Quality and materials laboratories dry water-wet powders, parts and samples that would spoil at the temperature an open oven needs. They want a benchtop vacuum drying oven: a heated chamber with a window in its door, emptied by the laboratory's own pump. One person loads it, shuts the door with one hand, watches the samples, and lets in air or nitrogen at the end. Water that condenses in cool pipework must not be blown over dry samples. Flammable solvents and acid vapours are excluded. The oven stands against a wall in a room at 25 °C, so controls and hoses are reached from the front.

The maker is a laboratory equipment firm. It can call on machining, casting, moulding, pressing, sheet work, welding, printing and coating, in house or nearby, and on component catalogues.

| Need | Target or limit |
|---|---|
| Yearly volume | 400 |
| Chamber volume | 20 litres or more |
| Sample rack, shelf removed | 200 wide, 230 high, 300 mm deep |
| Load on the shelf | 5 kg |
| Working temperature | 60 to 200 °C |
| Warm-up to 200 °C, empty | 60 minutes at most |
| Pressure | 5 mbar or lower; safe at full vacuum when hot |
| Chamber wall if the temperature control fails | 280 °C at most; heat stays off until reset |
| Cabinet sides and top | 60 °C at most |
| Supply | 115 V, NEMA 5-15 outlet, 12 A at most |
| Pump hose; purge line | 1/4 in bore; 1/4 in tube size |
| Purge supply left open | 0.35 bar supply; 20 mbar at most in the chamber |
| Door | opens 180° or more; pull of 40 N at most |
| Room on the bench, without cord | 480 wide, 560 deep, 650 mm high |
| Mass | 70 kg at most |

## Design

**What the vacuum and the heat ask**

The atmosphere is the largest load. On a door opening about 260 mm square it presses with 0.101 MPa × 259² = 6.8 kN, and it presses on every wall too, while the steel is hot. Heat then makes the chamber grow by about a millimetre along its length. So the chamber must be stiff, the cabinet must not hold it rigidly, and the door's hinges should never feel the 6.8 kN.

**A square chamber, with its heat outside**

A round chamber carries pressure better. To pass the 200 × 230 mm rack it needs a bore of 305 mm, even without shelf rails. With 3 mm walls and the same heaters and insulation, the cabinet would be 479 mm wide over its screws, against a limit of 480. A 12 mm round pane over that bore would reach about 20 MPa. I choose a square chamber, 254 × 254 × 355 mm.

A heated shelf would warm the samples directly, but its wires would have to pass through the vacuum wall and live in wet vapour. I heat the walls from outside instead. No heater or wire then meets the vapour.

**Walls that stay flat**

The chamber is 304 stainless steel, 5 mm thick. Taken as a long square tube, a bare wall would see 6 × (0.101 × 254² / 12) / 5² = 130 MPa at its corners. The steel yields at about 140 MPa when hot. A 7 mm wall would cut this to 66 MPa but add almost 6 kg. A bar 10 × 20 mm on edge down the middle of each wall adds 2 kg for all four. I estimate 70 MPa in the stiffened walls and 90 MPa near flange and back, still to be tested.

Two U-shaped halves are laser-cut, bent and TIG-welded right through along roof and floor. This needs no forming die at 400 a year. The sealing rim is faced after welding, because welding moves it.

**A pane that finds its own seat**

A pane fixed in the door would need hinges and latch to bring it exactly parallel to the rim. If they did not, they would carry part of the air load. I let the glass float. It sits in a stainless carrier on four springs, guided by four spacers. Each spring, 1 mm wire on a 12 mm mean diameter with four coils, is compressed by 8 mm and gives 10 N, or 41 N together.

This is about twice what I estimate a 3 mm silicone lip needs to bend by 1 mm against the rim and make the first seal. The vacuum then draws the glass on by 2 mm until a flat band carries the load. There is 1.5 mm of spare travel at each end. The pressure on the 5 mm rim is 6,800 / (4 × 259 × 5) = 1.3 MPa.

The tempered pane is 12 mm thick: 0.287 × 0.101 × 259² / 12² = 13.5 MPa. At 10 mm it would be 19.4 MPa, with almost nothing left under the 20 MPa I allow.

The gasket is moulded, since the lip can't be cut from sheet, and bonded to the glass so that heat can't shift it. Beside the hinges its band lies 1.2 mm further out, because the lip wipes outward there as the door shuts.

A magnetic catch replaces a latch. The springs push with 41 × 180 / 329 = 22 N at the catch, and I expect the magnet to hold about 50 N through the enamel.

**Even heat and a separate cut-out**

Eight bought mica strip heaters of 96 ohms, two to a wall, draw 115 / 12 = 9.6 A and give 1,100 W. Each lies on a 4 mm aluminium plate that spreads its heat. Braces under disc springs keep heater, plate and wall pressed together as they grow.

A capillary thermostat for 50 to 220 °C controls them. A second capillary switch, in series, cuts all heaters at 250 °C and stays open until reset. The two bulbs lie on different walls, whose heaters have separate feeds, so one dead heater or lead can't blind both.

**Insulation and a chamber free to grow**

Ceramic fibre board, 50 mm thick, encloses the chamber. With 0.08 W/m K inside and 10 W/m² K outside, a side panel comes to about 49 °C with 200 °C within. At 25 mm it would be about 67 °C, over the limit. The boards are sawn or routed and stacked.

The chamber hangs on the front panel by eight screws, through 5 mm mica washers that slow the heat. Its rear leg has slotted holes and slides in a steel channel between the rear feet.

The cabinet is 1.5 mm steel sheet, laser-cut, bent and enamelled. The door is a drawn pan, which gives closed corners without welding. Its hinges are plain pins with bronze washers, and it lifts off.

**Pipework that drains**

Two needle valves, for pump and vent, sit with the gauge in the hood. They meet the chamber's line at a cross that lies lower than all three. The links fall about 3° to it, but for short level ends, and the line below falls to the chamber's port. Condensate should run back to the hot chamber instead of waiting for the vent air. Drops may cling in the 4.55 mm bore, so venting over dry samples is to be tested; if they get wet, the tubes and the cross's 4 mm ways must be wider.

Tubes are 6.35 mm stainless, bent, with bought compression fittings. Valve bodies and cross are brass: they stay cool, machine well and suit water vapour. The narrowest plain bore is 3.5 mm, in the hose barbs. Both hose ports are at the lower front, under the door.

**Order of assembly**

1. Weld, face, passivate and leak-test the chamber, then fit heaters and leads on the bench.
2. Screw on the front panel with its hinge blocks, and lower the whole onto base and floor board.
3. Add the rear board, tubes, remaining boards and deck, then the cross and its links.
4. Build the control panel separately and push it onto the five tube ends.
5. Lead the bulbs to their wells, wire up, and close the cabinet.
6. Build and hang the door. Test earth, insulation and the cut-out. Heat the oven once to 220 °C under vacuum, and test leakage after that.

**Check against the brief**

- **Volume:** met, 22.9 litres.
- **Rack:** met; 226 mm between the rails, 254 mm high, 355 mm deep.
- **Shelf:** met. 50 N in a line along the middle of a 240 mm span gives about 49 MPa between the holes of the 1.2 mm sheet, which yields at about 140 MPa when hot, and a sag of about 2 mm.
- **Temperature range:** the thermostat's 50 to 220 °C covers it at the walls; whether the shelf reaches 200 °C, and how evenly, is to be tested.
- **Warm-up:** to be tested. 14.2 kJ/K × 175 K / 950 W is 44 minutes, before the heat that insulation and glass take up, which is still to be added and may use most of the 16 minutes left. If it uses more, the heaters must be stronger, within the 12 A.
- **Pressure:** to be tested; I aim at 1 mbar. Strength at full vacuum is also to be tested.
- **Control failure:** to be tested; I expect walls at 253 °C.
- **Sides and top:** to be tested, about 49 °C expected. The door and rim get hotter, and both can burn a hand. The gasket needs the rim bare and fingers need the room behind the handle, so neither has a guard. Each has a hot-surface sign instead: one on the door over the handle, and one on the front panel over the rim, which shows when the door is open. The manual must call for heat-proof gloves, and the buyer has yet to be asked whether signs and gloves are enough. Handle, glass, gasket bond and magnet are to be tested at 200 °C.
- **Supply:** met, 9.6 A.
- **Hoses:** met, with a ribbed barb for 1/4 in bore and a 6.35 mm stub.
- **Purge left open:** to be tested. The glass should leave the rim at 46 N / 0.067 m², about 7 mbar.
- **Door:** the angle is met, 230°. The pull is to be tested, about 29 N expected, and so is shutting it with one hand, against 22 N at the catch.
- **Bench room:** met; 432 × 506 × 587 mm over screws, fittings and cord bush.
- **Mass:** about 61 kg by estimate; to be weighed.
- **Volume of 400 a year:** the processes suit it; not costed.

Some weak spots stay open. During a full warm-up, uneven heat may take the chamber's corners to 154 MPa and the stiffeners' ends to 186 MPa. That is past hot yield at the skin, so the box should settle in its first run, and the leak test is repeated after it. Before release I must work out the strain over repeated warm-ups; if it keeps growing, the heaters need a slower start, which must still fit the 60-minute warm-up. The gasket's adhesive is good for 260 °C, little above the cut-out; if the bond gets that hot in a trip, it needs a higher-rated adhesive. A new gasket means cutting the old one off the glass. A hard pull on the handle under vacuum loads the thin ring that retains the glass, and this needs a sum for its bending as well as a test; if it yields, the ring must be thicker.

design.py (build123d, millimetres) builds the pieces and their assembly, and ends with product, the parts list, where each made piece names the folder of its shop programs. Part 1 of 4:

FILE: design.py
"""Benchtop vacuum drying oven: 0.8 cu ft, 115 V, 1,100 W."""

from math import cos, radians, sin, sqrt, tan

from build123d import *


# ---- Threads: diameter, pitch
M3, M4, M6 = (3, 0.5), (4, 0.7), (6, 1)
UNF, NPT_4, NPT_8 = (11.11, 1.27), (13.7, 1.411), (9.8, 0.941)  # 7/16-20; 1/4 NPT at the pipe; 1/8 NPT at the small end of its port
NPT_8_DRILL, NPT_TAPER = 8.7, 1 / 16  # pipe threads are cut on their taper and sealed with PTFE tape, but drawn parallel and bare
NPT_4_ROOT, NPT_DEPTH = 11, 0.8  # ASME B1.20.1: the root at the tip of a 1/4 NPT pipe; depth as a share of the pitch
TAP_RUN_OUT = 2  # pitches of drilled hole under a blind thread
REAM_STOCK, REAM_RUN_OUT, LEAD_IN = 0.2, 0.6, 0.3

# ---- Cabinet and hood; the front face is y = 0
WIDTH, DEPTH, HEIGHT = 426, 420, 584
FOOT_H, DECK_Z = 5, 427
MID_Z = (FOOT_H + DECK_Z) / 2  # axis of chamber and door
SHEET = 1.5  # bent at a radius of one thickness
FLANGE, SIDE_FLANGE = 18, 20
INNER_W = WIDTH - 2 * SHEET
FLOOR_Z, CEILING_Z, ROOF_Z = FOOT_H + SHEET, DECK_Z - SHEET, HEIGHT - SHEET
SETBACK = 2  # edges of base and deck behind the front face
SEAM = 10  # screw line from a folded panel's face
PILOT, CLEAR = 2.7, 4  # holes for the 3.5 tapping screws
M4_CLOSE, M4_CLEAR, M6_CLEAR, M6_LOOSE = 4.3, 4.5, 6.6, 7  # the loose size passes welded studs
WASHER_D, WASHER_BORE, WASHER_T = 12, 6.4, 1.6  # M6
SEAM_X = (-192, -64, 64, 192)
SEAM_Y = (SEAM, DEPTH - SEAM)
SEAM_Z = (34, 151, 268, 385)
SILL_Y = (80, 210, 340)  # side screws into base and deck
SILL_Z = (FOOT_H + 12, DECK_Z - 12)
HOOD_X, HOOD_Z = (-83, 83), (452, 558)
FOOT_D = 32
BEAM_L, BEAM_W, BEAM_H, BEAM_Y = 400, 38, 18, 350  # a channel takes the 155 N of the chamber's leg to the rear feet, and sags under 0.2
FOOT_X, FOOT_Y = (-182, 182), (45, BEAM_Y)
FEET = [(x, y) for x in FOOT_X for y in FOOT_Y]
VENT_SLOT, VENT_PITCH, VENT_COUNT, VENT_Z = (40, 4), 12, 25, (60, 535)  # back panel
CORD_X, CORD_Z, CORD_D = 20, 462, 9.2  # cord entry
CORD_HOLE, CORD_FLATS = 15.9, 14
NAME_PLATE, NAME_AT, NAME_BORDER, NAME_SUNK = (144, 19, 2.5), (0, 387.5), 1.5, 0.8
WARNING_PLATE, WARNING_AT, WARNING_BEVEL = (102, 51, 1), (155.5, 390), 0.6
RIVETS, RIVET_HOLE = [(-40, 0), (40, 0)], 2.5  # in the warning plate
BLIND_RIVET_D = 2.4  # body diameter
BLIND_RIVET_GRIP = WARNING_PLATE[2] + SHEET
BLIND_RIVET_HEAD = 5  # head diameter
BLIND_RIVET_RIM = 0.35  # thickness of the head's rim, over the sheet
BLIND_RIVET_CROWN = 1  # height of the head over the sheet
BLIND_RIVET_SINK = 0.0  # depth of the 120 degree countersink, 0 for a dome head
BLIND_RIVET_BULB = 3.5  # diameter of the set blind end
BLIND_RIVET_MANDREL = 1.55  # mandrel diameter
BADGE, BADGE_AT = (34, 26, 1.5), (-108.5, 393)
DATA_PLATE, DATA_AT = (50, 30, 0.5), (64.5, 458)
HOT_SIGN, RIM_SIGN_AT = (25, 1.5, 0.5), (0, 363.5)  # side, corner radius and thickness; over the chamber's rim, which must stay bare

# ---- Chamber
BORE, WALL, CORNER_R = 254, 5, 7  # full vacuum: 70 MPa in the stiffened walls and 90 at the flange; they yield at 205 cold and 140 at 220 C
OUTSIDE = BORE + 2 * WALL
RIM = 25  # stands proud of the cabinet; its edges are eased to R0.5 by hand, to spare the gasket's lip, but drawn sharp
BACK_Y = 330
REAR_Y = BACK_Y + WALL
WELD_STEP, WELD_GAP, PANEL_GAP = 2, 0.2, 1  # round the back wall; round the chamber in its flange and in the front panel
COLLAR, COLLAR_R, COLLAR_T = 310, 20, 5  # the flange
BREAK_D, BREAK_HOLE, BREAK_T = 14, 5.2, 5  # mica washers keep its heat from the front panel; the holes let it grow 0.4
COLLAR_A, COLLAR_B = 97.5, 146.5
COLLAR_HOLES = [(i * u, k * v) for u, v in ((COLLAR_A, COLLAR_B), (COLLAR_B, COLLAR_A)) for i in (-1, 1) for k in (-1, 1)]
STIFFENER_W, STIFFENER_H, STIFFENER_Y, SNIPE = 10, 20, SHEET + BREAK_T + COLLAR_T, 45  # down the middle of each wall
SEAM_LAND, SEAM_BEVEL = 1.5, 35  # weld preparation of the long seams
RAIL_H, RAIL_W, RAIL_R, RAIL_Y, RAIL_L = 28, 14, 4, -11, 336
RAIL_Z = (129, 236.5)
RAIL_WELD_D, RAIL_WELD_PITCH, RAIL_WELDS = 5, 285, 2
SHELF_W, SHELF_L, SHELF_T, SHELF_Y = 250, 344, 1.2, -19
SHELF_Z = RAIL_Z[1] + RAIL_H / 2
SHELF_HOLE, SHELF_PITCH, SHELF_COUNT = 3.2, (7, 12), (35, 28)
PORT_X, PORT_Z, PORT_BORE, PORT_HOLE = -103, 106, 9.5, 12
LEG_W, LEG_T, LEG_TOP, LEG_FOOT, LEG_Z = 160, 2, 120, 28, FLOOR_Z + SHEET
LEG_WINDOW, LEG_WINDOW_Z = (120, 68, 6), 50
LEG_STUDS = [(x, REAR_Y + 17) for x in (-60, 60)]  # they stand in the channel: nothing of the joint lies under the base
LEG_SLOT, LEG_SPACER, LEG_WASHER = (13, 10), (6, 4.2, 1.5), (16, 4.3, 1.2)  # the foot slides: 2 of stray each way, and 1.1 of growth at 220 C
CHAMBER_EARTH_Y, CHAMBER_EARTH_H = 280, 13  # on the side of the roof's stiffener

# ---- Heaters: two strips on each wall, each on an aluminium plate that spreads its heat
HEATER_X, HEATER_Y = 68, 155  # midway between its studs
HEATER_STUDS, STUD_ROOM = [(0, -62), (0, 62)], 9
HEATER_W, HEATER_L, HEATER_T, COLD_END = 50, 250, 4, 25
SPREADER_W, SPREADER_L, SPREADER_T, SPREADER_R, SPREADER_Y = 100, 290, 4, 4, 26
BRACE_W, BRACE_H, BRACE_Z = 28, 10, SPREADER_T + HEATER_T
# Disc springs in series, each 0.85 high when free. The lock nut is run down solid and backed off half a turn: 240 N, with 0.6 of travel in hand
DISC_D, DISC_BORE, DISC_T, DISC_H, DISCS = 12.5, 6.2, 0.5, 0.65, 3
POSTS, POST_BUSH_D, POST_SEAT, POST_TOP = [(s * 12, HEATER_L / 2) for s in (-1, 1)], 11, 8, 15
LUG_T = 0.8
# The thermostat's bulb lies on the upper plate of the left wall, the limit switch's on the far plate of the roof. The two walls have separate feeds,
# so no one fault blinds both: should the thermostat's heater fail, the limit trips with the walls at 253 C
WELL_D, WELL_BORE, WELL_L, WELL_OFF, WELL_Y, BULB_Y = 8, 5.2, 180, 104, 160, 200
WELL_OUT = OUTSIDE / 2 + SPREADER_T + WELL_D / 2
WELLS, WELL_PLATES = [(-WELL_OUT, MID_Z + WELL_OFF), (WELL_OFF, MID_Z + WELL_OUT)], (8, 2)  # x and z, and the heater's number: thermostat, limit switch

# ---- Insulation
SLAB, JACKET, SLAB_R = 50, 152.5, 7  # thickness; half the room inside; inside corners
TUBE_GROOVE, SLAB_HOLE, POINT_ROOM, PORT_ROOM = 12, 12, 16, 22
THROAT_T, THROAT_GAP = 15, 0.5
LEG_ROOM, BEAM_ROOM = 8, 2
TONGUE_Z = FLOOR_Z + BEAM_H + BEAM_ROOM  # the rear slab's lower edge, over the channel
SLAB_Y = FLANGE + 1
SLAB_END = REAR_Y + LEG_T + SLAB
DECK_END = SLAB_END + 2
RISER_Y = SLAB_END + 10  # tubes rise in the cool gap behind the slabs
LEAD_NOTCH, LEAD_H = (15, 11), 15  # the leads leave at this height over the wall
STRAP_X, STRAP_W, STRAP_FOOT, STRAP_HEAD = -40, 16, 20, 7
LEAD_BAR_L = 220
STRAP_SCREW_Y, STRAP_SCREW_Z = DECK_END - 13, SILL_Z[1]

# ---- Door
DOOR, DOOR_DEPTH, DOOR_CORNER, DOOR_EDGE = 312, 25, 8, 4.5
WINDOW, WINDOW_R = 236, 10
DOOR_STUD = 144
DOOR_STUDS = [(i * DOOR_STUD, k * DOOR_STUD) for i in (-1, 1) for k in (-1, 1)]
MESH, MESH_T, MESH_PITCH, MESH_HOLE, MESH_COUNT, MESH_EYE = 300, 1, 6.35, 5, 37, 8.5
# The gasket, 50 Shore A, is bonded to the glass over its whole back. Heat can't shift it: at 220 C it swells 0.5 in height, which the float takes up
GASKET_T, GASKET_OPEN, GASKET_CLIP = 2, 222, 22.5
BEAD_W, BEAD_H = 10, 0.5  # the raised band; full vacuum presses it on the rim with 1.3 MPa
# A lip on the band makes the first seal: 20 N bend it by LIP_PRESS all round. It leans outward, so the air presses it on, and is too stout to ripple when hot
LIP_CREST, LIP_ROOT, LIP_TIP = (1, 1.5), (3, 0.6), (6, 3)  # out from the band's inner edge, and up from its face
LIP_T, LIP_R, LIP_PRESS = 0.5, 0.3, 1
# As the door shuts, the lip beside the hinges wipes 2.7 outward. There the band lies further out, so that the tip lands on the rim and not in the bore
BEAD_LEAD, GASKET_NOTCH = 1.2, 6  # a notch under the ring marks that side
RING, RING_OPEN, RING_OPEN_R, RING_T = 304, 284, 18, 1.5
# The glass floats on four springs. With the door on its catch, as it is drawn, they press the lip on the rim with 41 N. The vacuum lays the lip flat
# and draws the glass on by DRAW. FLOAT is spare at each end of that travel, for tolerances and heat
DRAW, FLOAT = 2, 1.5
PANE, PANE_CLIP, GLASS_T = 296, 30, 12  # 14 MPa under full vacuum
CARRIER_T, CARRIER_OPEN, CUSHION_T, HEAD_ROOM = 1, 246, 1, 9
EAR_W, EAR_H, EAR_R = 18, 12, 192
PANE_CORNER, STUD_R = (PANE - PANE_CLIP) / sqrt(2), DOOR_STUD * sqrt(2)  # along the diagonal
CARRIER_Z = MESH_T + FLOAT  # depths from the inside of the pan
GLASS_Z = CARRIER_Z + CARRIER_T + CUSHION_T
GASKET_Z = GLASS_Z + GLASS_T
RING_Z = GASKET_Z + GASKET_T + DRAW + FLOAT
SPACER_D, SPACER_L, SPACER_CLEAR = 9.5, RING_Z - MESH_T, 11.5  # the ears' holes allow 1 of stray each way
SPACER_FLATS, SPACER_HEAD, SPACER_TAP = 13, 3, 12
SPRING_SEAT = (16, 10, 0.5)
SPRING_D, SPRING_WIRE, SPRING_COILS, SPRING_FREE = 13, 1, 4, 20
SPRING_L = CARRIER_Z + EAR_H - CARRIER_T - SPRING_SEAT[2] - MESH_T
DOOR_Y = -(RIM + GASKET_Z + GASKET_T + BEAD_H + LIP_TIP[1] - LIP_PRESS + SHEET)
# A magnet behind the door's free edge takes hold of the steel front: about 50 N through the enamel, where the springs ask 22
CATCH_L, CATCH_W, CATCH_T, CATCH_POLE = 80, 20, 8, (1.5, 58, 1.2)
CATCH_HOLES = [(-11, -34), (-11, 34)]
BRACKET_W, BRACKET_GAP, BRACKET_SLOT = 34, 3, (6.5, 3.4)
HANDLE_X, HANDLE_PITCH, HANDLE_L, HANDLE_W, HANDLE_H = 137, 89, 112, 19, 29
HANDLE_R, HANDLE_TAP, HANDLE_GRIP, HANDLE_TOE = 3, 9.6, 6, 4
HANDLE_OPEN, HANDLE_HEEL, HANDLE_HEEL_R = 77, 11, 8
HANDLE_HOLES = [(HANDLE_X, k * HANDLE_PITCH / 2) for k in (-1, 1)]
DOOR_SIGN_AT = (HANDLE_X, HANDLE_L / 2 + 22)  # over the handle, from the door's middle
SHIM_T, PIN_OUT = 2, 51  # the shims bring the glass to the middle of its float
HINGE_X, HINGE_Y, HINGE_Z = -180, -(SHIM_T + PIN_OUT), (49, 328)
BLOCK_W, BLOCK_H, BLOCK_OUT, BLOCK_FOOT, BLOCK_FOOT_T, BLOCK_PITCH, BLOCK_R, BLOCK_EDGE = 16, 38, 58, 76, 5, 58, 3, 0.8
BLOCK_HOLES = [(0, k * BLOCK_PITCH / 2) for k in (-1, 1)]
HINGE_SCREW_Z = [z + up for z in HINGE_Z for _, up in BLOCK_HOLES]
PIN_D, PIN_DEPTH, PIN_L, PIN_SCREW = 6, 18, (30, 28), 6
PIN_EYE, THRUST_D = 6.2, 12  # the play lets the vacuum seat the door
ARM, ARM_L, ARM_TAIL, ARM_SEAT, ARM_R = 13, 76, 11, 10, 1
ARM_PITCH = 277
ARM_Z = [MID_Z + k * ARM_PITCH / 2 for k in (-1, 1)]
THRUST_T = [a - ARM / 2 - h - BLOCK_H / 2 for a, h in zip(ARM_Z, HINGE_Z)]
NUT_BAR_T, NUT_BAR_END = 8, 9
DOOR_SWING = 230

# ---- Control panel
PANEL_Y, PANEL_FOOT = 21, 34
PANEL_BACK = PANEL_Y + SHEET
PANEL_Z = (DECK_Z + ROOF_Z) / 2
PANEL_SCREWS = [(x, PANEL_Y + 26) for x in (-195, -105, 50, 195)]
HOOD_Y = (PANEL_Y + SEAM, SEAM_Y[1])
ROW_Z, LAMP_Z, VALVE_Z = 473, 525, 544
FUSE_X, SWITCH_X, DIAL_X, RESET_X, GAUGE_X = -172.5, -133, -61.5, 10, 126.5
LAMP_X = (SWITCH_X, DIAL_X, RESET_X)
VALVE_OFF = 33
VALVE_X = (GAUGE_X - VALVE_OFF, GAUGE_X + VALVE_OFF)  # vacuum, vent
BARREL_D, FUSE_BARREL, BARREL_PLAY, BARREL_FLAT = 12, 16, 0.3, 0.8  # a flat keeps switches and fuse holder from turning
VALVE_HOLE = 16.5
DIAL_TURN, DIAL_TICKS, DIAL_SCREWS = 270, 11, 28
TICK_L, TICK_W, TICK_DEPTH, TICK_R = 9, 0.6, 0.3, 27.5
DIAL_SKIRT, DIAL_D, DIAL_H, DIAL_CAP, DIAL_GAP, DIAL_SET, DIAL_SET_L = 43, 33, 24, 25, 0.8, 15, 12
SKIRT_T, SKIRT_H, DIAL_CAP_T, DIAL_RECESS, DIAL_NOTCH = 3, 6.5, 1, (37, 2.8), 2
SPINDLE_D, SPINDLE_FLAT, SPINDLE_HOLE, KNOB_BORE = 6, 4.6, 10, 6.1
GAUGE_D, GAUGE_BEZEL, GAUGE_PROUD, GAUGE_DEPTH, GAUGE_NECK, GAUGE_STUDS = 51, 58, 8, 22, 8, 40
GAUGE_SWEEP, GAUGE_WINDOW = 270, (5.5, 7)
CLAMP_L, CLAMP_W, CLAMP_HOLE = 36, 62, 23  # the hole passes the gauge's connector
TOGGLE_PIVOT, TOGGLE_L, TOGGLE_TILT, RESET_TRAVEL = 7.8, 15, 13, 1.5

# ---- On the deck
BOARD_AT, BOARD_PITCH, BOARD_H = (-96, 295), 86, 6
BOARD_POLES, BOARD_TABS, POLE_PITCH, TAB_PITCH = 5, 6, 14, 9
UNIT_EAR, TAB_H = 2.5, 9
EARTH_STUDS = [(45, 320), (-85, 355), (45, 100)]  # cord, chamber, control panel
PANEL_EARTH_AT = (45, 500)
TIE_SLOT, TIE_SPAN = (6, 2.5), 10  # each pair of slots leaves a bridge for a cable tie
DECK_TIES = {"left": (-105, 120, 0), "front": (STRAP_X, 160, 90), "middle": (STRAP_X, 240, 90), "rear": (STRAP_X, 350, 90),
             "inlet": (-10, 335, 90), "line": (-20, 290, 90), "slack": (20, 210, 0)}  # x, y, way
STRAP_TIES = {"low": 145, "mid": 255, "high": 330, "top": 392}  # z
BAR_TIES = {"bar left": -95, "bar middle": 10, "bar right": 95}  # x

# ---- Piping: 1/4 in tube, compression ends 7/16-20
TUBE_D, TUBE_WALL, TUBE_R = 6.35, 0.9, 14
TUBE_BORE = TUBE_D - 2 * TUBE_WALL
NPT_4_IN, NPT_8_IN = 9, 6  # engaged lengths
NPT_4_L, NPT_8_DEPTH, NPT_4_RELIEF = 12, 7.5, (11.5, 2.5)  # as cut; a relief is its diameter and width
SOCKET, FERRULE_TOP, NUT_FROM, NUT_TO = 8, 12, 2.5, 15.2  # from the tube's end
BULKHEAD_X, BULKHEAD_Z, BULKHEAD_HEX, BULKHEAD_IN, BULKHEAD_HOLE = 153, 37, 6.5, 18, 11.5
BULKHEAD_WASHER = (19, 11.5, 1)
PUMP_STUB_Y, PUMP_STUB_BEND, VENT_STUB_Y, STUB_L = -60, 84, -45, 46.5
FEMALE_L, MALE_HEX, ELBOW_ARM, PORT_ELBOW_L, TEE_ELBOW_L = 22, 6, 10, 22, 13
PUMP_BARB_GAP, VENT_BARB_GAP, BARB_FLATS = 3, 6, 15
BARB_BORE, BARB_MOUTH = 3.5, (7, 15)  # the mouth is drilled from the threaded end
VENT_BARB_HEX, VENT_BARB_L, VENT_BARB_NOSE, VENT_GROOVE_R, VENT_GROOVE_D = 5, 19, 5.5, 0.75, 5.7
VENT_BARB_END = VENT_BARB_GAP + VENT_BARB_HEX + VENT_BARB_L
PUMP_BARB_HEX, PUMP_BARB_L, PUMP_BARB_D = 11.5, 31, (9.5, 6.5)
PUMP_BARB_END = PUMP_BARB_GAP + PUMP_BARB_HEX + PUMP_BARB_L
RIB_COUNT, RIB_PITCH, RIB_GROOVE, RIB_DEPTH = 7, 3.7, 1.5, 0.7
RIB_STEP = (PUMP_BARB_D[0] - PUMP_BARB_D[1]) / RIB_COUNT
RIB_ROOTS = [(PUMP_BARB_D[1] + k * RIB_STEP - 2 * RIB_DEPTH, PUMP_BARB_END - k * RIB_PITCH) for k in range(1, RIB_COUNT + 1)]  # diameter, z
PORT_END = RISER_Y - PORT_ELBOW_L + NPT_4_IN

# ---- Needle valves, from the panel's back toward the knob; brass serves, as they stay cool and the vacuum is rough
VALVE_D, VALVE_FLATS, VALVE_L = 30, 25, 38
BONNET_D, BONNET_L, BOX_D, BOX_Z = 16, 15, 11, 7
SIDE_PORT_Z, SEAT_Z, SEAT_D, CAVITY_D = -16, -22, 4, 7
STEM_D, STEM_THREAD, STEM_PITCH, STEM_TOP, STEM_FLAT, VALVE_LIFT = 6, 8, 1, 31, 5.2, 4
BONNET, STEM = (BONNET_D, 1), (STEM_THREAD, STEM_PITCH)
BONNET_RELIEF, CAP_NUT_RELIEF, BONNET_WASHER = (14.4, 2), (16.2, 2), (22, 16.1, 1)
THREAD_END, NEEDLE_D, NEEDLE_TIP, NEEDLE_ANGLE = -9, 4.8, 1.5, 60
COLLAR_FROM, COLLAR_TO = THREAD_END + 2, BOX_Z - VALVE_LIFT  # the stem's thread
GLAND_T, PACKING_L = 2.5, 5
GLAND_BORE, CAP_NUT_BORE = STEM_D + 0.1, STEM_D + 0.3
CAP_NUT_FLATS, CAP_NUT_H, CAP_NUT_TOP = 19, 10.5, 2.5
GLAND_TOP = BOX_Z + 2 * GLAND_T + PACKING_L
KNOB_D, KNOB_H, KNOB_R, KNOB_Z, KNOB_HUB, KNOB_SET, KNOB_SCREW = 37, 14.5, 4, 20.5, 25, 4, 10
KNOB_DEPTH, FLAT_FROM = STEM_TOP - KNOB_Z + 0.5, KNOB_Z + 0.5
CROSS_W, CROSS_NEAR, CROSS_FAR, CROSS_R, CROSS_WAY = 19, 10, 18, 1, 4
CROSS_SIDES, CROSS_ENDS = [(s * CROSS_W / 2, 0, 0) for s in (-1, 1)], [(0, CROSS_FAR, 0), (0, 0, -CROSS_FAR)]  # mouths of its ports
CROSS_Z = 460  # it stands on the chamber's riser, lower than gauge and valves

PLUG_D, PLUG_L, PLUG_GRIP, PLUG_AT, PLUG_TURN = 32, 26, 9, (-258, 206), 50
CORD_L = 2300
CORD_WAY = [(25, 470, 455), (80, 505, 400), (190, 510, 300), (280, 495, 250), (345, 475, 265), (360, 455, 330), (325, 420, 405), (255, 360, 565),
            (200, 325, 640), (110, 290, 675), (5, 250, 670), (-85, 215, 650), (-155, 190, 625), (-215, 180, 590), (-255, 190, 540), (-275, 220, 450),
            (-285, 270, 330), (-295, 330, 200), (-320, 360, 80), (-365, 320, 16), (-405, 230, 6), (-400, 165, 5), (-360, 140, 5), (-315, 150, 9)]

# ---- Bought units behind the panel
STAT_DEPTH, STAT_TAB_X, STAT_TAB_Y, STAT_TAB_Z = 30, 28, (-10, 10), -21
SWITCH_DEPTH, LIMIT_DEPTH, LAMP_DEPTH, FUSE_DEPTH = 21.5, 30, 30, 34
LIMIT_TUBE_Y, LIMIT_BOSS, BEZEL_H = -8, 3, 2
SWITCH_TABS, BARREL_TABS, LIMIT_TABS = [(0, -9.5), (0, 0)], [(0, -3.5), (0, 3.5)], [(-10, 13), (0, 13), (10, 13)]
STUD_FLANGE, M4_NUT_H, LOCK_T = 1, 3.2, 0.5

# ---- Places that follow from the sizes
SIDE_SCREWS = [(SEAM_Y[0], z) for z in SEAM_Z] + [(y, z) for y in SILL_Y for z in SILL_Z] + [(SEAM_Y[1], z) for z in SEAM_Z]
UNIT_SCREWS = [(BOARD_AT[0] + s * BOARD_PITCH / 2, BOARD_AT[1]) for s in (-1, 1)]
GAUGE_STUD_AT = [(s * GAUGE_STUDS / 2, 0) for s in (-1, 1)]
GAUGE_TIP = -(GAUGE_DEPTH + GAUGE_NECK + NPT_4_IN + 6)
CLAMP_H = GAUGE_DEPTH + 1
GAUGE_END_Y = PANEL_Y - GAUGE_TIP - NPT_4_IN + FEMALE_L
VALVE_END_Y = PANEL_BACK + VALVE_L + MALE_HEX
ELBOW_X, ELBOW_Y = [x - VALVE_FLATS / 2 - TEE_ELBOW_L for x in VALVE_X], PANEL_BACK - SIDE_PORT_Z + ELBOW_ARM  # left of each valve
CROSS_X, GAUGE_TAP_Y = ELBOW_X[1], RISER_Y - CROSS_FAR - TEE_ELBOW_L
GAUGE_LOOP_X, GAUGE_LOOP_Y = 80, 125  # the loop gives by as much as the pipe threads stray
FALL, FALL_Y = 3, 90  # degrees, and where the links begin to fall: from valves and gauge down to the chamber's port there is no low point to hold condensate
LINK_Z = VALVE_Z - (RISER_Y - FALL_Y) * tan(radians(FALL))

# ---- Centre lines of the tubes
VACUUM_LINE = [(-BULKHEAD_X, BULKHEAD_IN, BULKHEAD_Z), (-BULKHEAD_X, RISER_Y, BULKHEAD_Z), (-BULKHEAD_X, RISER_Y, VALVE_Z),
               (VALVE_X[0], RISER_Y, VALVE_Z), (VALVE_X[0], VALVE_END_Y, VALVE_Z)]
VENT_LINE = [(BULKHEAD_X, BULKHEAD_IN, BULKHEAD_Z), (BULKHEAD_X, RISER_Y, BULKHEAD_Z), (VALVE_X[1], RISER_Y, VALVE_Z), (VALVE_X[1], VALVE_END_Y, VALVE_Z)]
CHAMBER_LINE = [*[(x, RISER_Y, PORT_Z + (x - PORT_X) * tan(radians(FALL))) for x in (PORT_X + ELBOW_ARM * cos(radians(FALL)), CROSS_X)],
                (CROSS_X, RISER_Y, CROSS_Z - CROSS_W / 2 - MALE_HEX)]
GAUGE_LINE = [*[(x, GAUGE_TAP_Y, CROSS_Z) for x in (CROSS_X - ELBOW_ARM, GAUGE_LOOP_X)],
              *[(x, y, ROW_Z) for x, y in ((GAUGE_LOOP_X, GAUGE_LOOP_Y), (GAUGE_X, GAUGE_LOOP_Y), (GAUGE_X, GAUGE_END_Y))]]
TO_VALVES = [[(x, RISER_Y, LINK_Z), (x, FALL_Y, VALVE_Z), (x, ELBOW_Y, VALVE_Z)] for x in ELBOW_X]
VACUUM_LINK = [*[(x, RISER_Y, CROSS_Z) for x in (CROSS_X - CROSS_FAR - MALE_HEX, ELBOW_X[0])], *TO_VALVES[0]]
VENT_LINK = [(CROSS_X, RISER_Y, CROSS_Z + CROSS_W / 2 + MALE_HEX), *TO_VALVES[1]]
PUMP_STUB = [(-BULKHEAD_X, -BULKHEAD_HEX, BULKHEAD_Z), (-BULKHEAD_X, PUMP_STUB_Y, BULKHEAD_Z),
             (STUB_L * sin(radians(PUMP_STUB_BEND)) - BULKHEAD_X, PUMP_STUB_Y - STUB_L * cos(radians(PUMP_STUB_BEND)), BULKHEAD_Z)]
VENT_STUB = [(BULKHEAD_X, -BULKHEAD_HEX, BULKHEAD_Z), (BULKHEAD_X, VENT_STUB_Y, BULKHEAD_Z), (BULKHEAD_X - STUB_L, VENT_STUB_Y, BULKHEAD_Z)]
TUBES = {"Vacuum line": VACUUM_LINE, "Vent line": VENT_LINE, "Chamber line": CHAMBER_LINE, "Gauge line": GAUGE_LINE,
         "Pump stub": PUMP_STUB, "Vent stub": VENT_STUB, "Vent link": VENT_LINK, "Vacuum link": VACUUM_LINK}
RISERS = [line[1:3] for line in (VACUUM_LINE, CHAMBER_LINE, VENT_LINE)]
CLEAT_L, CLEAT_W, CLEAT_GAP, CLEAT_SCREW = 20, 12, 0.4, 8.5  # two halves squeeze each riser and hold it to the deck
CLEAT_AXIS = RISER_Y - DECK_END

# ---- Capillaries of thermostat and limit switch: sleeved, and clipped to the deck away from live parts
CAPILLARY_D, CAPILLARY_R, SLEEVE_D, SLEEVE_END, BULB_D, BULB_L = 1.5, 10, 3, 12.5, 5, 65
CLIP_W, CLIP_T, CLIP_SCREW, CLIP_HOLE = 10, 1.2, 9.5, 4.4
LANE_X, LANE_Y, LANE_Z, SLACK_Y = -203, (75, 365), DECK_Z + CLIP_T + SLEEVE_D / 2, 100
STAT_X, LIMIT_X = [x for x, _ in WELLS]
STAT_WAY, LIMIT_WAY = [[(x, RISER_Y, LANE_Z), (x, RISER_Y, z), (x, BULB_Y + BULB_L / 2, z)] for x, z in WELLS]
CAPILLARY = [(DIAL_X, PANEL_BACK + STAT_DEPTH, ROW_Z), (DIAL_X, SLACK_Y, ROW_Z), (DIAL_X, LANE_Y[0], LANE_Z), *[(LANE_X, y, LANE_Z) for y in LANE_Y],
             (STAT_X, LANE_Y[1], LANE_Z), *STAT_WAY]
LIMIT_CAPILLARY = [*[(RESET_X, y, ROW_Z + LIMIT_TUBE_Y) for y in (PANEL_Y + LIMIT_DEPTH + LIMIT_BOSS, LANE_Y[0])], (LIMIT_X, LANE_Y[0], LANE_Z), *LIMIT_WAY]
CLIPS = [Location((x, y, DECK_Z), (0, 0, way)) for x, y, way in ((-100, LANE_Y[0], 90), *[(x, y, 0) for x in (LANE_X, LIMIT_X) for y in (150, 330)])]
CLIP_SCREWS = [tuple((clip * Pos(CLIP_SCREW, 0)).position)[:2] for clip in CLIPS]

UP = (Align.CENTER, Align.CENTER, Align.MIN)
CUT = Mode.SUBTRACT


# ======== Features that many pieces share


def disc(d, z0, z1, at=((0, 0),), mode=Mode.ADD):
    with Locations(*[(x, y, z0) for x, y in at]):
        Cylinder(d / 2, z1 - z0, align=UP, mode=mode)


def bore(d, z0, z1, at=((0, 0),)):
    disc(d, z0, z1, at, CUT)


def block(w, h, z0, z1, at=((0, 0),), mode=Mode.ADD):
    with Locations(*[(x, y, z0) for x, y in at]):
        Box(w, h, z1 - z0, align=UP, mode=mode)


def drill(d, depth, way, points):
    with Locations(*[Plane(p, z_dir=way).location for p in points]):
        Cylinder(d / 2, depth, align=UP, mode=CUT)


def turned(*outline, mode=Mode.ADD):
    """An outline of (diameter, z), revolved about z."""
    with BuildSketch(Plane.XZ) as half:
        Polygon(*[(d / 2, z) for d, z in outline], align=None)
    revolve(half.sketch, Axis.Z, mode=mode)


def blind(mouth, way, *steps, point=118, lead_in=0):
    """A hole of narrowing steps (diameter, depth) that ends in the drill's point."""
    first, (last, end) = steps[0][0], steps[-1]
    starts = [lead_in, *[depth for _, depth in steps]]
    wall = [corner for (d, depth), start in zip(steps, starts) for corner in ((d, start), (d, depth))]
    with BuildPart(mode=Mode.PRIVATE) as hole:
        turned((0, 0), *([(first + 2 * lead_in, 0)] if lead_in else []), *wall, (0, end + last / 2 / tan(radians(point / 2))))
    add(Plane(mouth, z_dir=way) * hole.part, mode=CUT)


def tap_drill(size):
    return NPT_8_DRILL if size == NPT_8 else round(size[0] - size[1], 1)


def tapped_hole(size, depth, mouth, way):
    blind(mouth, way, (size[0], depth), (tap_drill(size), depth + TAP_RUN_OUT * size[1]))


def reamed_hole(d, depth, mouth, way):
    blind(mouth, way, (d, depth), (d - REAM_STOCK, depth + REAM_RUN_OUT), point=140, lead_in=LEAD_IN)


def relief(size, shoulder):
    """The groove in which an outside thread runs out, from z = shoulder upward."""
    d, width = size
    turned((d, shoulder), (2 * d, shoulder), (2 * d, shoulder + width), (d, shoulder + width), mode=CUT)


def hexagon(flats, z0, z1):
    """A hexagon with its corners chamfered at both ends."""
    edge = min(0.07 * flats, (z1 - z0) / 4)
    with BuildPart() as prism:
        with BuildSketch(Plane.XY.offset(z0)):
            RegularPolygon(flats / 2, 6, major_radius=False)
        extrude(amount=z1 - z0)
        turned((0, z0), (0.96 * flats, z0), (1.2 * flats, z0 + edge), (1.2 * flats, z1 - edge), (0.96 * flats, z1), (0, z1), mode=Mode.INTERSECT)
    add(prism.part)


def fold(edge, out, length, height, t=SHEET, way=1):
    """A flange and its bend. edge: the middle of the outer corner; out: the way it faces; way: up or down along z."""
    side = Plane(edge, x_dir=out, z_dir=Vector(out).cross(Vector(0, 0, way)))
    with BuildSketch(side) as section:
        with Locations((-2 * t, 2 * t)):
            Circle(2 * t)
            Circle(t, mode=CUT)
            Rectangle(2 * t, 2 * t, align=(Align.MIN, Align.MAX), mode=Mode.INTERSECT)
        with Locations((0, 2 * t)):
            Rectangle(t, height - 2 * t, align=(Align.MAX, Align.MIN))
    extrude(section.sketch, amount=length / 2, both=True)


def pan(h, top_x, side_y, bottom_x=(), foot=FLANGE):
    """A panel between the cabinet's sides: its face on z = 0, four flanges down with their pilot holes."""
    flat_w, flat_h = INNER_W - 4 * SHEET, h - 4 * SHEET
    block(flat_w, flat_h, -SHEET, 0)
    for s in (-1, 1):
        fold((s * INNER_W / 2, 0, 0), (s, 0, 0), flat_h, FLANGE, way=-1)
        fold((0, s * h / 2, 0), (0, s, 0), flat_w, FLANGE if s > 0 else foot, way=-1)
        drill(PILOT, SHEET, (-s, 0, 0), [(s * INNER_W / 2, y, -SEAM) for y in side_y])
    drill(PILOT, SHEET, (0, -1, 0), [(x, h / 2, -SEAM) for x in top_x])
    if bottom_x:
        drill(PILOT, SHEET, (0, 1, 0), [(x, -h / 2, -SEAM) for x in bottom_x])


def sill(end, flange_end, way):
    """Base or deck: its outer face on z = 0, side flanges with their pilot holes, a full-width lip at the front."""
    z0, z1 = sorted((0, way * SHEET))
    start = FLANGE + SHEET
    block(INNER_W - 4 * SHEET, end - SETBACK, z0, z1, [(0, (end + SETBACK) / 2)])
    for s in (-1, 1):
        fold((s * INNER_W / 2, (start + flange_end) / 2, 0), (s, 0, 0), flange_end - start, SIDE_FLANGE, way=way)
        drill(PILOT, SHEET, (-s, 0, 0), [(s * INNER_W / 2, y, way * (SILL_Z[0] - FOOT_H)) for y in SILL_Y])
    lip(SEAM_Y[0], 1, z0, z1)


def lip(y, inward, z0, z1):
    """The strip of base or deck that laps a panel's flange, with its bend reliefs and screw holes."""
    width = FLANGE - SETBACK
    block(INNER_W, width, z0, z1, [(0, y)])
    block(6 * SHEET, SHEET, z0, z1, [(s * INNER_W / 2, y + inward * (width + SHEET) / 2) for s in (-1, 1)], CUT)
    bore(CLEAR, z0, z1, [(x, y) for x in SEAM_X])


def channel(length, w, h):
    """A folded channel along x, its web on z = 0."""
    block(length, w - 4 * SHEET, 0, SHEET)
    for s in (-1, 1):
        fold((0, s * w / 2, 0), (0, s, 0), length, h)


def rounded(w, h, r, z0, z1, at=((0, 0),), mode=Mode.ADD):
    with BuildSketch(Plane.XY.offset(z0)) as outline:
        with Locations(*at):
            RectangleRounded(w, h, r)
    extrude(outline.sketch, amount=z1 - z0, mode=mode)


def chamber_outline(gap, z0, z1, mode=Mode.ADD):
    """The outside of the chamber, larger by a gap all round."""
    rounded(OUTSIDE + 2 * gap, OUTSIDE + 2 * gap, CORNER_R + WALL + gap, z0, z1, mode=mode)


def tube_end(plane):
    """The threaded end of a 1/4 in compression fitting; the tube bottoms on the plane."""
    with BuildPart() as end:
        turned((TUBE_D + 0.05, 0), (UNF[0], 0), (UNF[0], SOCKET - 0.7), (UNF[0] - 1.4, SOCKET), (8.6, SOCKET), (TUBE_D + 0.05, SOCKET - 3))
    add(plane * end.part)


def tabs(z0, z1, at):
    """Push-on terminals 6.3 x 0.8."""
    block(6.3, 0.8, z0, z1, at)


def cleat_place(riser):
    """On the deck's rear flange, under a riser: z outward, y along the tube."""
    low, high = map(Vector, riser)
    way = high - low
    x = low.X + way.X * (STRAP_SCREW_Z - low.Z) / way.Z
    return Plane((x, DECK_END, STRAP_SCREW_Z), x_dir=way.cross(Vector(0, 1, 0)), z_dir=(0, 1, 0)).location


def flange_screws():
    """(x, z) of the screws in the deck's rear flange."""
    points = [(cleat_place(riser) * Pos(CLEAT_SCREW, 0)).position for riser in RISERS]
    return [(STRAP_X, STRAP_SCREW_Z), *[(p.X, p.Z) for p in points]]


def on_wall(at):
    """A place (x, z) of the cabinet, from the chamber's axis."""
    return at[0], at[1] - MID_Z


# ======== Cabinet and hood


def make_base():
    with BuildPart() as base:
        sill(DEPTH - SETBACK, DEPTH - FLANGE - SHEET, 1)
        lip(SEAM_Y[1], -1, 0, SHEET)
        bore(PILOT, 0, SHEET, FEET)
        bore(CLEAR, 0, SHEET, [(STRAP_X, STRAP_SCREW_Y)])
    return base.part


def make_base_channel():
    """Lies open side up on the base, from one rear foot to the other; the chamber's leg slides in it."""
    with BuildPart() as beam:
        channel(BEAM_L, BEAM_W, BEAM_H)
        bore(M6_CLEAR, 0, SHEET, [(x, 0) for x in FOOT_X])  # the feet's screws pass
    return beam.part


def make_deck():
    end = DECK_END - 2 * SHEET
    with BuildPart() as deck:
        sill(end, end, -1)
        fold((0, DECK_END, 0), (0, 1, 0), INNER_W - 4 * SHEET, SIDE_FLANGE, way=-1)  # tubes and wires pass behind it
        drill(PILOT, SHEET, (0, -1, 0), [(x, DECK_END, z - DECK_Z) for x, z in flange_screws()])
        bore(PILOT, -SHEET, 0, [*PANEL_SCREWS, *UNIT_SCREWS, *CLIP_SCREWS])
        with BuildSketch():
            with Locations(*[Location((x, y), way) for x, y, way in DECK_TIES.values()]), GridLocations(0, TIE_SPAN, 1, 2):
                SlotOverall(*TIE_SLOT)
        extrude(amount=-SHEET, mode=CUT)
    return deck.part


def make_front_panel():
    with BuildPart() as panel:
        pan(CEILING_Z - FLOOR_Z, SEAM_X, [z - MID_Z for z in SEAM_Z], SEAM_X)
        chamber_outline(PANEL_GAP, -SHEET, 0, CUT)
        bore(BREAK_HOLE, -SHEET, 0, COLLAR_HOLES)
        bore(M6_CLEAR, -SHEET, 0, [on_wall((HINGE_X, z)) for z in HINGE_SCREW_Z])
        bore(BULKHEAD_HOLE, -SHEET, 0, [on_wall((s * BULKHEAD_X, BULKHEAD_Z)) for s in (-1, 1)])
        with Locations(on_wall(WARNING_AT)):
            bore(RIVET_HOLE, -SHEET, 0, RIVETS)
    return panel.part


def make_back_panel():
    middle = (FLOOR_Z + ROOF_Z) / 2
    with BuildPart() as panel:
        pan(ROOF_Z - FLOOR_Z, HOOD_X, [z - middle for z in SEAM_Z + HOOD_Z], SEAM_X)
        with BuildSketch():
            with Locations((-CORD_X, CORD_Z - middle)):
                Circle(CORD_HOLE / 2)
                Rectangle(CORD_HOLE, CORD_FLATS, mode=Mode.INTERSECT)
            with Locations(*[(0, z - middle) for z in VENT_Z]), GridLocations(VENT_PITCH, 0, VENT_COUNT, 1):
                SlotOverall(*VENT_SLOT, rotation=90)
        extrude(amount=-SHEET, mode=CUT)
    return panel.part


def make_side_panel():
    with BuildPart() as panel:
        rounded(DEPTH, DECK_Z - FOOT_H, 1, 0, SHEET)
        bore(CLEAR, 0, SHEET, [(y - DEPTH / 2, z - MID_Z) for y, z in SIDE_SCREWS])
    return panel.part


def make_hood():
    with BuildPart() as hood:
        block(WIDTH - 4 * SHEET, DEPTH, -SHEET, 0, [(0, DEPTH / 2)])
        for s in (-1, 1):
            fold((s * WIDTH / 2, DEPTH / 2, 0), (s, 0, 0), DEPTH, HEIGHT - DECK_Z, way=-1)
            drill(CLEAR, SHEET, (-s, 0, 0), [(s * WIDTH / 2, y, z - HEIGHT) for y in HOOD_Y for z in HOOD_Z])
        bore(CLEAR, -SHEET, 0, [(x, y) for x in HOOD_X for y in HOOD_Y])
    return hood.part


def dial_scale():
    return PolarLocations(TICK_R, DIAL_TICKS, 90 - DIAL_TURN / 2, DIAL_TURN, endpoint=True)


def make_control_panel():
    row, lamps, valves = ROW_Z - PANEL_Z, LAMP_Z - PANEL_Z, VALVE_Z - PANEL_Z
    with BuildPart() as panel:
        pan(ROOF_Z - DECK_Z, HOOD_X, [z - PANEL_Z for z in HOOD_Z], foot=PANEL_FOOT)
        drill(CLEAR, SHEET, (0, 1, 0), [(x, DECK_Z - PANEL_Z, PANEL_Y - y) for x, y in PANEL_SCREWS])
        bore(BARREL_D + BARREL_PLAY, -SHEET, 0, [(x, lamps) for x in LAMP_X])
        with BuildSketch():
            for x, d in ((SWITCH_X, BARREL_D + BARREL_PLAY), (RESET_X, BARREL_D + BARREL_PLAY), (FUSE_X, FUSE_BARREL + BARREL_PLAY)):
                with Locations((x, row)):
                    Circle(d / 2)
                with Locations((x, row - d + BARREL_FLAT)):
                    Rectangle(d, d, mode=CUT)
        extrude(amount=-SHEET, mode=CUT)
        bore(VALVE_HOLE, -SHEET, 0, [(x, valves) for x in VALVE_X])
        bore(GAUGE_D + 0.6, -SHEET, 0, [(GAUGE_X, row)])
        bore(SPINDLE_HOLE, -SHEET, 0, [(DIAL_X, row)])
        bore(M4_CLOSE, -SHEET, 0, [(DIAL_X, row + s * DIAL_SCREWS / 2) for s in (-1, 1)])
        with BuildSketch():
            with Locations((DIAL_X, row)), dial_scale():
                Rectangle(TICK_L, TICK_W)
        extrude(amount=-TICK_DEPTH, mode=CUT)
    return panel.part


def make_plate(w, h, t):
    with BuildPart() as plate:
        rounded(w, h, 1, 0, t)
    return plate.part


def make_warning_plate():
    with BuildPart() as plate:
        add(make_plate(*WARNING_PLATE))
        chamfer(plate.edges().group_by(Axis.Z)[-1], WARNING_BEVEL)
        bore(RIVET_HOLE, 0, WARNING_PLATE[2], RIVETS)
    return plate.part


def make_data_plate():
    return make_plate(*DATA_PLATE)


def make_name_plate():
    w, h, t = NAME_PLATE
    with BuildPart() as plate:
        rounded(w, h, 1, 0, t)
        rounded(w - 2 * NAME_BORDER, h - 2 * NAME_BORDER, 2, t - NAME_SUNK, t, mode=CUT)  # sunk field inside a raised border
    return plate.part


def make_badge():
    w, h, t = BADGE
    with BuildPart() as badge:
        with BuildSketch():
            Ellipse(w / 2, h / 2)
        extrude(amount=t)
    return badge.part


def make_hot_sign():
    """The warning triangle for a hot surface."""
    length, r, t = HOT_SIGN
    high = length * sqrt(3) / 2
    with BuildPart() as sign:
        with BuildSketch() as outline:
            Polygon((-length / 2, -high / 2), (length / 2, -high / 2), (0, high / 2), align=None)
            fillet(outline.vertices(), r)
        extrude(amount=t)
    return sign.part


def make_foot():
    with BuildPart() as foot:
        turned((CLEAR, 0), (FOOT_D, 0), (FOOT_D - 3, FOOT_H), (9, FOOT_H), (9, SHEET), (CLEAR, SHEET))
    return foot.part


# ======== Chamber


def make_chamber_half(rim_stock=0, bevelled=True):
    """A U of plate, the rim on z = 0; two are welded right through along roof and floor, and the seams ground flush."""
    root, flare = BORE / 2 + SEAM_LAND, (WALL - SEAM_LAND) * tan(radians(SEAM_BEVEL))
    with BuildPart() as half:
        with BuildSketch(Plane.XY.offset(rim_stock)):
            RectangleRounded(OUTSIDE, OUTSIDE, CORNER_R + WALL)
            RectangleRounded(BORE, BORE, CORNER_R, mode=CUT)
            Rectangle(OUTSIDE, 2 * OUTSIDE, align=(Align.MAX, Align.CENTER), mode=CUT)
        extrude(amount=-(rim_stock + RIM + BACK_Y))
        if bevelled:
            with BuildSketch(Plane.XY.offset(-RIM - BACK_Y)):  # the weld that fills this groove is left out
                Polygon((0, root), (flare, OUTSIDE / 2), (0, OUTSIDE / 2), align=None)
                mirror(about=Plane.XZ)
            extrude(amount=BACK_Y - STIFFENER_Y, mode=CUT)
    return half.part


def make_wall_stiffener():
    """Flat bar on edge, from the flange to the edge of the back wall; the heaters' leads cross its sniped end."""
    length = REAR_Y - STIFFENER_Y
    with BuildPart() as bar:
        with BuildSketch(Plane.YZ):
            Polygon((0, 0), (length, 0), (length - STIFFENER_H * tan(radians(SNIPE)), STIFFENER_H), (0, STIFFENER_H), align=None)
        extrude(amount=STIFFENER_W / 2, both=True)
    return bar.part


def make_chamber_back():
    with BuildPart() as back:
        chamber_outline(-WELD_STEP, -WALL, 0)
        bore(PORT_HOLE, -WALL, 0, [on_wall((PORT_X, PORT_Z))])
    return back.part


def make_chamber_flange():
    """The halves are tacked inside it, so that their seams take up the stray of the bends."""
    with BuildPart() as flange:
        rounded(COLLAR, COLLAR, COLLAR_R, -COLLAR_T, 0)
        chamber_outline(WELD_GAP, -COLLAR_T, 0, CUT)
        bore(M4[0], -COLLAR_T, 0, COLLAR_HOLES)
    return flange.part


def make_heat_break():
    return make_sleeve(BREAK_D, BREAK_HOLE, BREAK_T)


def make_shelf_rail():
    with BuildPart() as rail:
        channel(RAIL_L, RAIL_H, RAIL_W)
        fillet(rail.edges().filter_by(Axis.Y).group_by(Axis.Z)[-1], RAIL_R)
        with GridLocations(RAIL_WELD_PITCH, 0, RAIL_WELDS, 1):
            Hole(RAIL_WELD_D / 2)
    return rail.part


def make_shelf():
    (px, py), (nx, ny) = SHELF_PITCH, SHELF_COUNT
    places = [*GridLocations(px, py, nx, ny), *GridLocations(px, py, nx - 1, ny - 1)]
    holes = [Wire.make_circle(SHELF_HOLE / 2, Plane(p)) for p in places]
    outline = Rectangle(SHELF_W, SHELF_L).wire()
    with BuildPart() as shelf:
        extrude(Face(outline, holes), amount=SHELF_T, dir=(0, 0, 1), clean=False)
    return shelf.part


def make_chamber_port():
    """Welded tight and flush inside the back wall, and stitched at its shoulder against the spanner; its far end is 1/4 NPT."""
    end, spigot = PORT_END - BACK_Y, PORT_HOLE - 0.2
    with BuildPart() as port:
        turned((0, 0), (spigot - 2 * LEAD_IN, 0), (spigot, LEAD_IN), (spigot, WALL), (NPT_4[0], WALL), (NPT_4[0], end - 1), (NPT_4[0] - 2, end), (0, end))
        bore(PORT_BORE, 0, end)
    return port.part


def make_chamber_leg():
    rise = LEG_TOP - LEG_Z
    with BuildPart() as leg:
        block(LEG_W, LEG_FOOT - 2 * LEG_T, 0, LEG_T, [(0, LEG_FOOT / 2 + LEG_T)])
        fold((0, 0, 0), (0, -1, 0), LEG_W, rise, LEG_T)
        with BuildSketch(Plane.XZ):  # the window chokes the heat and passes the floor heater's leads
            with Locations((0, LEG_WINDOW_Z)):
                RectangleRounded(*LEG_WINDOW)
        extrude(amount=-LEG_T, mode=CUT)
        with BuildSketch():
            with Locations(*[(x, y - REAR_Y) for x, y in LEG_STUDS]):
                SlotOverall(*LEG_SLOT, rotation=90)
        extrude(amount=LEG_T, mode=CUT)
    return leg.part


def make_sleeve(outside, inside, length, edge=0):
    with BuildPart() as sleeve:
        disc(outside, 0, length)
        bore(inside, 0, length)
        if edge:
            chamfer(sleeve.faces().sort_by(Axis.Z)[-1].edges(), edge)
    return sleeve.part


def make_bulb_well():
    return make_sleeve(WELL_D, WELL_BORE, WELL_L)


# ======== Heaters


def make_heat_spreader():
    with BuildPart() as plate:
        rounded(SPREADER_W, SPREADER_L, SPREADER_R, 0, SPREADER_T, [(0, SPREADER_Y)])
        bore(STUD_ROOM, 0, SPREADER_T, HEATER_STUDS)
    return plate.part


def make_strip_heater():
    """Ribbon wound on mica in a closed steel sheath; its posts stand in ceramic bushes on the cold end."""
    with BuildPart() as heater:
        block(HEATER_W, HEATER_L, 0, HEATER_T, [(0, COLD_END / 2)])
        fillet(heater.edges().filter_by(Axis.Y), 1)
        bore(STUD_ROOM, 0, HEATER_T, HEATER_STUDS)
        disc(POST_BUSH_D, HEATER_T, POST_SEAT, POSTS)
        disc(M4[0], POST_SEAT, POST_TOP, POSTS)
    return heater.part


def make_heater_brace():
    with BuildPart() as brace:
        channel(HEATER_L - COLD_END, BRACE_W, BRACE_H)
        bore(M6_LOOSE, 0, SHEET, [(y, x) for x, y in HEATER_STUDS])
    return brace.part



def make_floor_slab():
    """Lies grooves down, so that the tubes stay cool and no air passes along them into the jacket."""
    length, depth = SLAB_END - SLAB_Y, BULKHEAD_Z - FLOOR_Z + TUBE_GROOVE / 2
    with BuildPart() as slab:
        block(2 * (JACKET + SLAB), length, 0, SLAB, [(0, length / 2)])
        block(TUBE_GROOVE, length, SLAB - depth, SLAB, [(s * BULKHEAD_X, length / 2) for s in (-1, 1)], CUT)
        rounded(2 * (JACKET + SLAB) - OUTSIDE, 2 * THROAT_T, SLAB_R, 0, SLAB, [(s * (JACKET + SLAB), 0) for s in (-1, 1)], CUT)  # a spanner's way to the tube nuts
        rounded(LEG_W + 2 * LEG_ROOM, 2 * (SLAB_END - REAR_Y + 1), SLAB_R, 0, SLAB, [(0, length)], CUT)
        block(2 * (JACKET + SLAB), BEAM_W + 2 * BEAM_ROOM, SLAB - BEAM_H - BEAM_ROOM, SLAB, [(0, BEAM_Y - SLAB_Y)], CUT)  # over the base channel
        bore(SLAB_HOLE, 0, SLAB, [(x, FOOT_Y[0] - SLAB_Y) for x in FOOT_X])
    return slab.part


def make_throat_slab(reach=JACKET):
    """One of four angles that shut the front of the air jacket, from stiffener to stiffener."""
    start = STIFFENER_W / 2 + THROAT_GAP
    with BuildPart() as slab:
        block(JACKET - start, reach - start, -THROAT_T / 2, THROAT_T / 2, [((JACKET + start) / 2, (reach + start) / 2)])
        chamber_outline(THROAT_GAP, -THROAT_T / 2, THROAT_T / 2, CUT)
    return slab.part


def make_lower_throat_slab():
    return make_throat_slab(MID_Z - FLOOR_Z - SLAB)


def make_side_slab():
    with BuildPart() as slab:
        block(SLAB_END - SLAB_Y, MID_Z + JACKET - FLOOR_Z - SLAB, 0, SLAB)
    return slab.part


def make_roof_slab():
    length = SLAB_END - SLAB_Y
    with BuildPart() as slab:
        block(2 * (JACKET + SLAB), length, 0, SLAB, [(0, length / 2)])
        bore(POINT_ROOM, 0, SLAB, [(x, length) for x, _ in flange_screws()])  # room for the screws' points
    return slab.part


def make_rear_slab():
    top, bottom, tongue = JACKET - 0.5, FLOOR_Z + SLAB - MID_Z, TONGUE_Z - MID_Z
    w, d = LEAD_NOTCH
    with BuildPart() as slab:
        block(2 * top, top - bottom, -SLAB, 0, [(0, (top + bottom) / 2)])
        block(LEG_W, bottom - tongue, -SLAB, 0, [(0, (bottom + tongue) / 2)])
        fillet(slab.edges().filter_by(Axis.Z).group_by(Axis.Y)[1].sort_by(Axis.X)[1:3], SLAB_R)
        rounded(w, 2 * d, SLAB_R, -SLAB, 0, [(0, JACKET)], CUT)  # ways for the heaters' leads
        rounded(2 * d, w, SLAB_R, -SLAB, 0, [(-JACKET, 0), (JACKET, 0)], CUT)
        bore(SLAB_HOLE, -SLAB, 0, [(0, -OUTSIDE / 2 - LEAD_H), *map(on_wall, WELLS)])
        bore(PORT_ROOM, -SLAB, 0, [on_wall((PORT_X, PORT_Z))])
    return slab.part


def make_slab_strap():
    """Keeps the rear slab in and carries the heater harness."""
    with BuildPart() as strap:
        block(STRAP_W, STRAP_FOOT - 2 * SHEET, 0, SHEET, [(0, -STRAP_FOOT / 2)])
        fold((0, SHEET, 0), (0, 1, 0), STRAP_W, STRAP_SCREW_Z + STRAP_HEAD - FLOOR_Z)
        bore(PILOT, 0, SHEET, [(0, STRAP_SCREW_Y - DECK_END)])
        drill(CLEAR, SHEET, (0, 1, 0), [(0, 0, STRAP_SCREW_Z - FLOOR_Z)])
    return strap.part


def make_lead_bar():
    """Crosses the strap and carries the side heaters' leads."""
    with BuildPart() as bar:
        with BuildSketch():
            SlotOverall(LEAD_BAR_L, STRAP_W)
        extrude(amount=SHEET)
    return bar.part


# ======== Door and hinges


def make_door_pan():
    with BuildPart() as door:
        rounded(DOOR, DOOR, DOOR_CORNER, -DOOR_DEPTH, 0)
        fillet(door.edges().group_by(Axis.Z)[-1], DOOR_EDGE)
        offset(amount=-SHEET, openings=door.faces().sort_by(Axis.Z)[0])
        rounded(WINDOW, WINDOW, WINDOW_R, -SHEET, 0, mode=CUT)
        bore(M4_CLEAR, -SHEET, 0, HANDLE_HOLES)
    return door.part


def clipped(side, clip):
    """A square, its corners clipped to pass the springs."""
    with BuildSketch(mode=Mode.PRIVATE) as outline:
        Rectangle(side, side)
        chamfer(outline.vertices(), clip)
    return outline.sketch


def pane(t, larger=0, **how):
    """A layer of the window, larger than the glass by so much all round."""
    extrude(clipped(PANE + 2 * larger, PANE_CLIP + (2 - sqrt(2)) * larger), amount=t, **how)


def border(t):
    """A layer that lies under the edge of the glass."""
    pane(t)
    rounded(CARRIER_OPEN, CARRIER_OPEN, WINDOW_R, 0, t, mode=CUT)
    bore(HEAD_ROOM, 0, t, HANDLE_HOLES)


def make_guard_mesh():
    holes = [Wire.make_rect(MESH_HOLE, MESH_HOLE, Plane(p)) for p in GridLocations(MESH_PITCH, MESH_PITCH, MESH_COUNT, MESH_COUNT)]
    with BuildPart() as blank:
        block(MESH, MESH, 0, MESH_T)
        bore(HEAD_ROOM, 0, MESH_T, HANDLE_HOLES)
        bore(MESH_EYE, 0, MESH_T, DOOR_STUDS)  # spacers and springs clamp its plain margin flat on the pan
    face = blank.faces().sort_by(Axis.Z)[0]
    with BuildPart() as mesh:
        extrude(Face(face.outer_wire(), [*face.inner_wires(), *holes]), amount=MESH_T, dir=(0, 0, 1), clean=False)
    return mesh.part


def make_glass_carrier():
    """A frame under the glass; its four cranked ears stand on the springs and slide on the spacers."""
    t, top = CARRIER_T, EAR_H - CARRIER_T
    with BuildPart() as ear:
        block(2 * (EAR_R - t - PANE_CORNER), EAR_W, 0, t, [(PANE_CORNER, 0)])
        fold((EAR_R + t, 0, 0), (1, 0, 0), EAR_W, EAR_H / 2, t)
        fold((EAR_R, 0, EAR_H), (-1, 0, 0), EAR_W, EAR_H / 2, t, way=-1)
        block(STUD_R - EAR_R - 2 * t, EAR_W, top, EAR_H, [((STUD_R + EAR_R) / 2 + t, 0)])
        disc(EAR_W, top, EAR_H, [(STUD_R, 0)])
        bore(SPACER_CLEAR, top, EAR_H, [(STUD_R, 0)])
    with BuildPart() as carrier:
        border(t)
        with PolarLocations(0, 4, 45):
            add(ear.part)
    return carrier.part
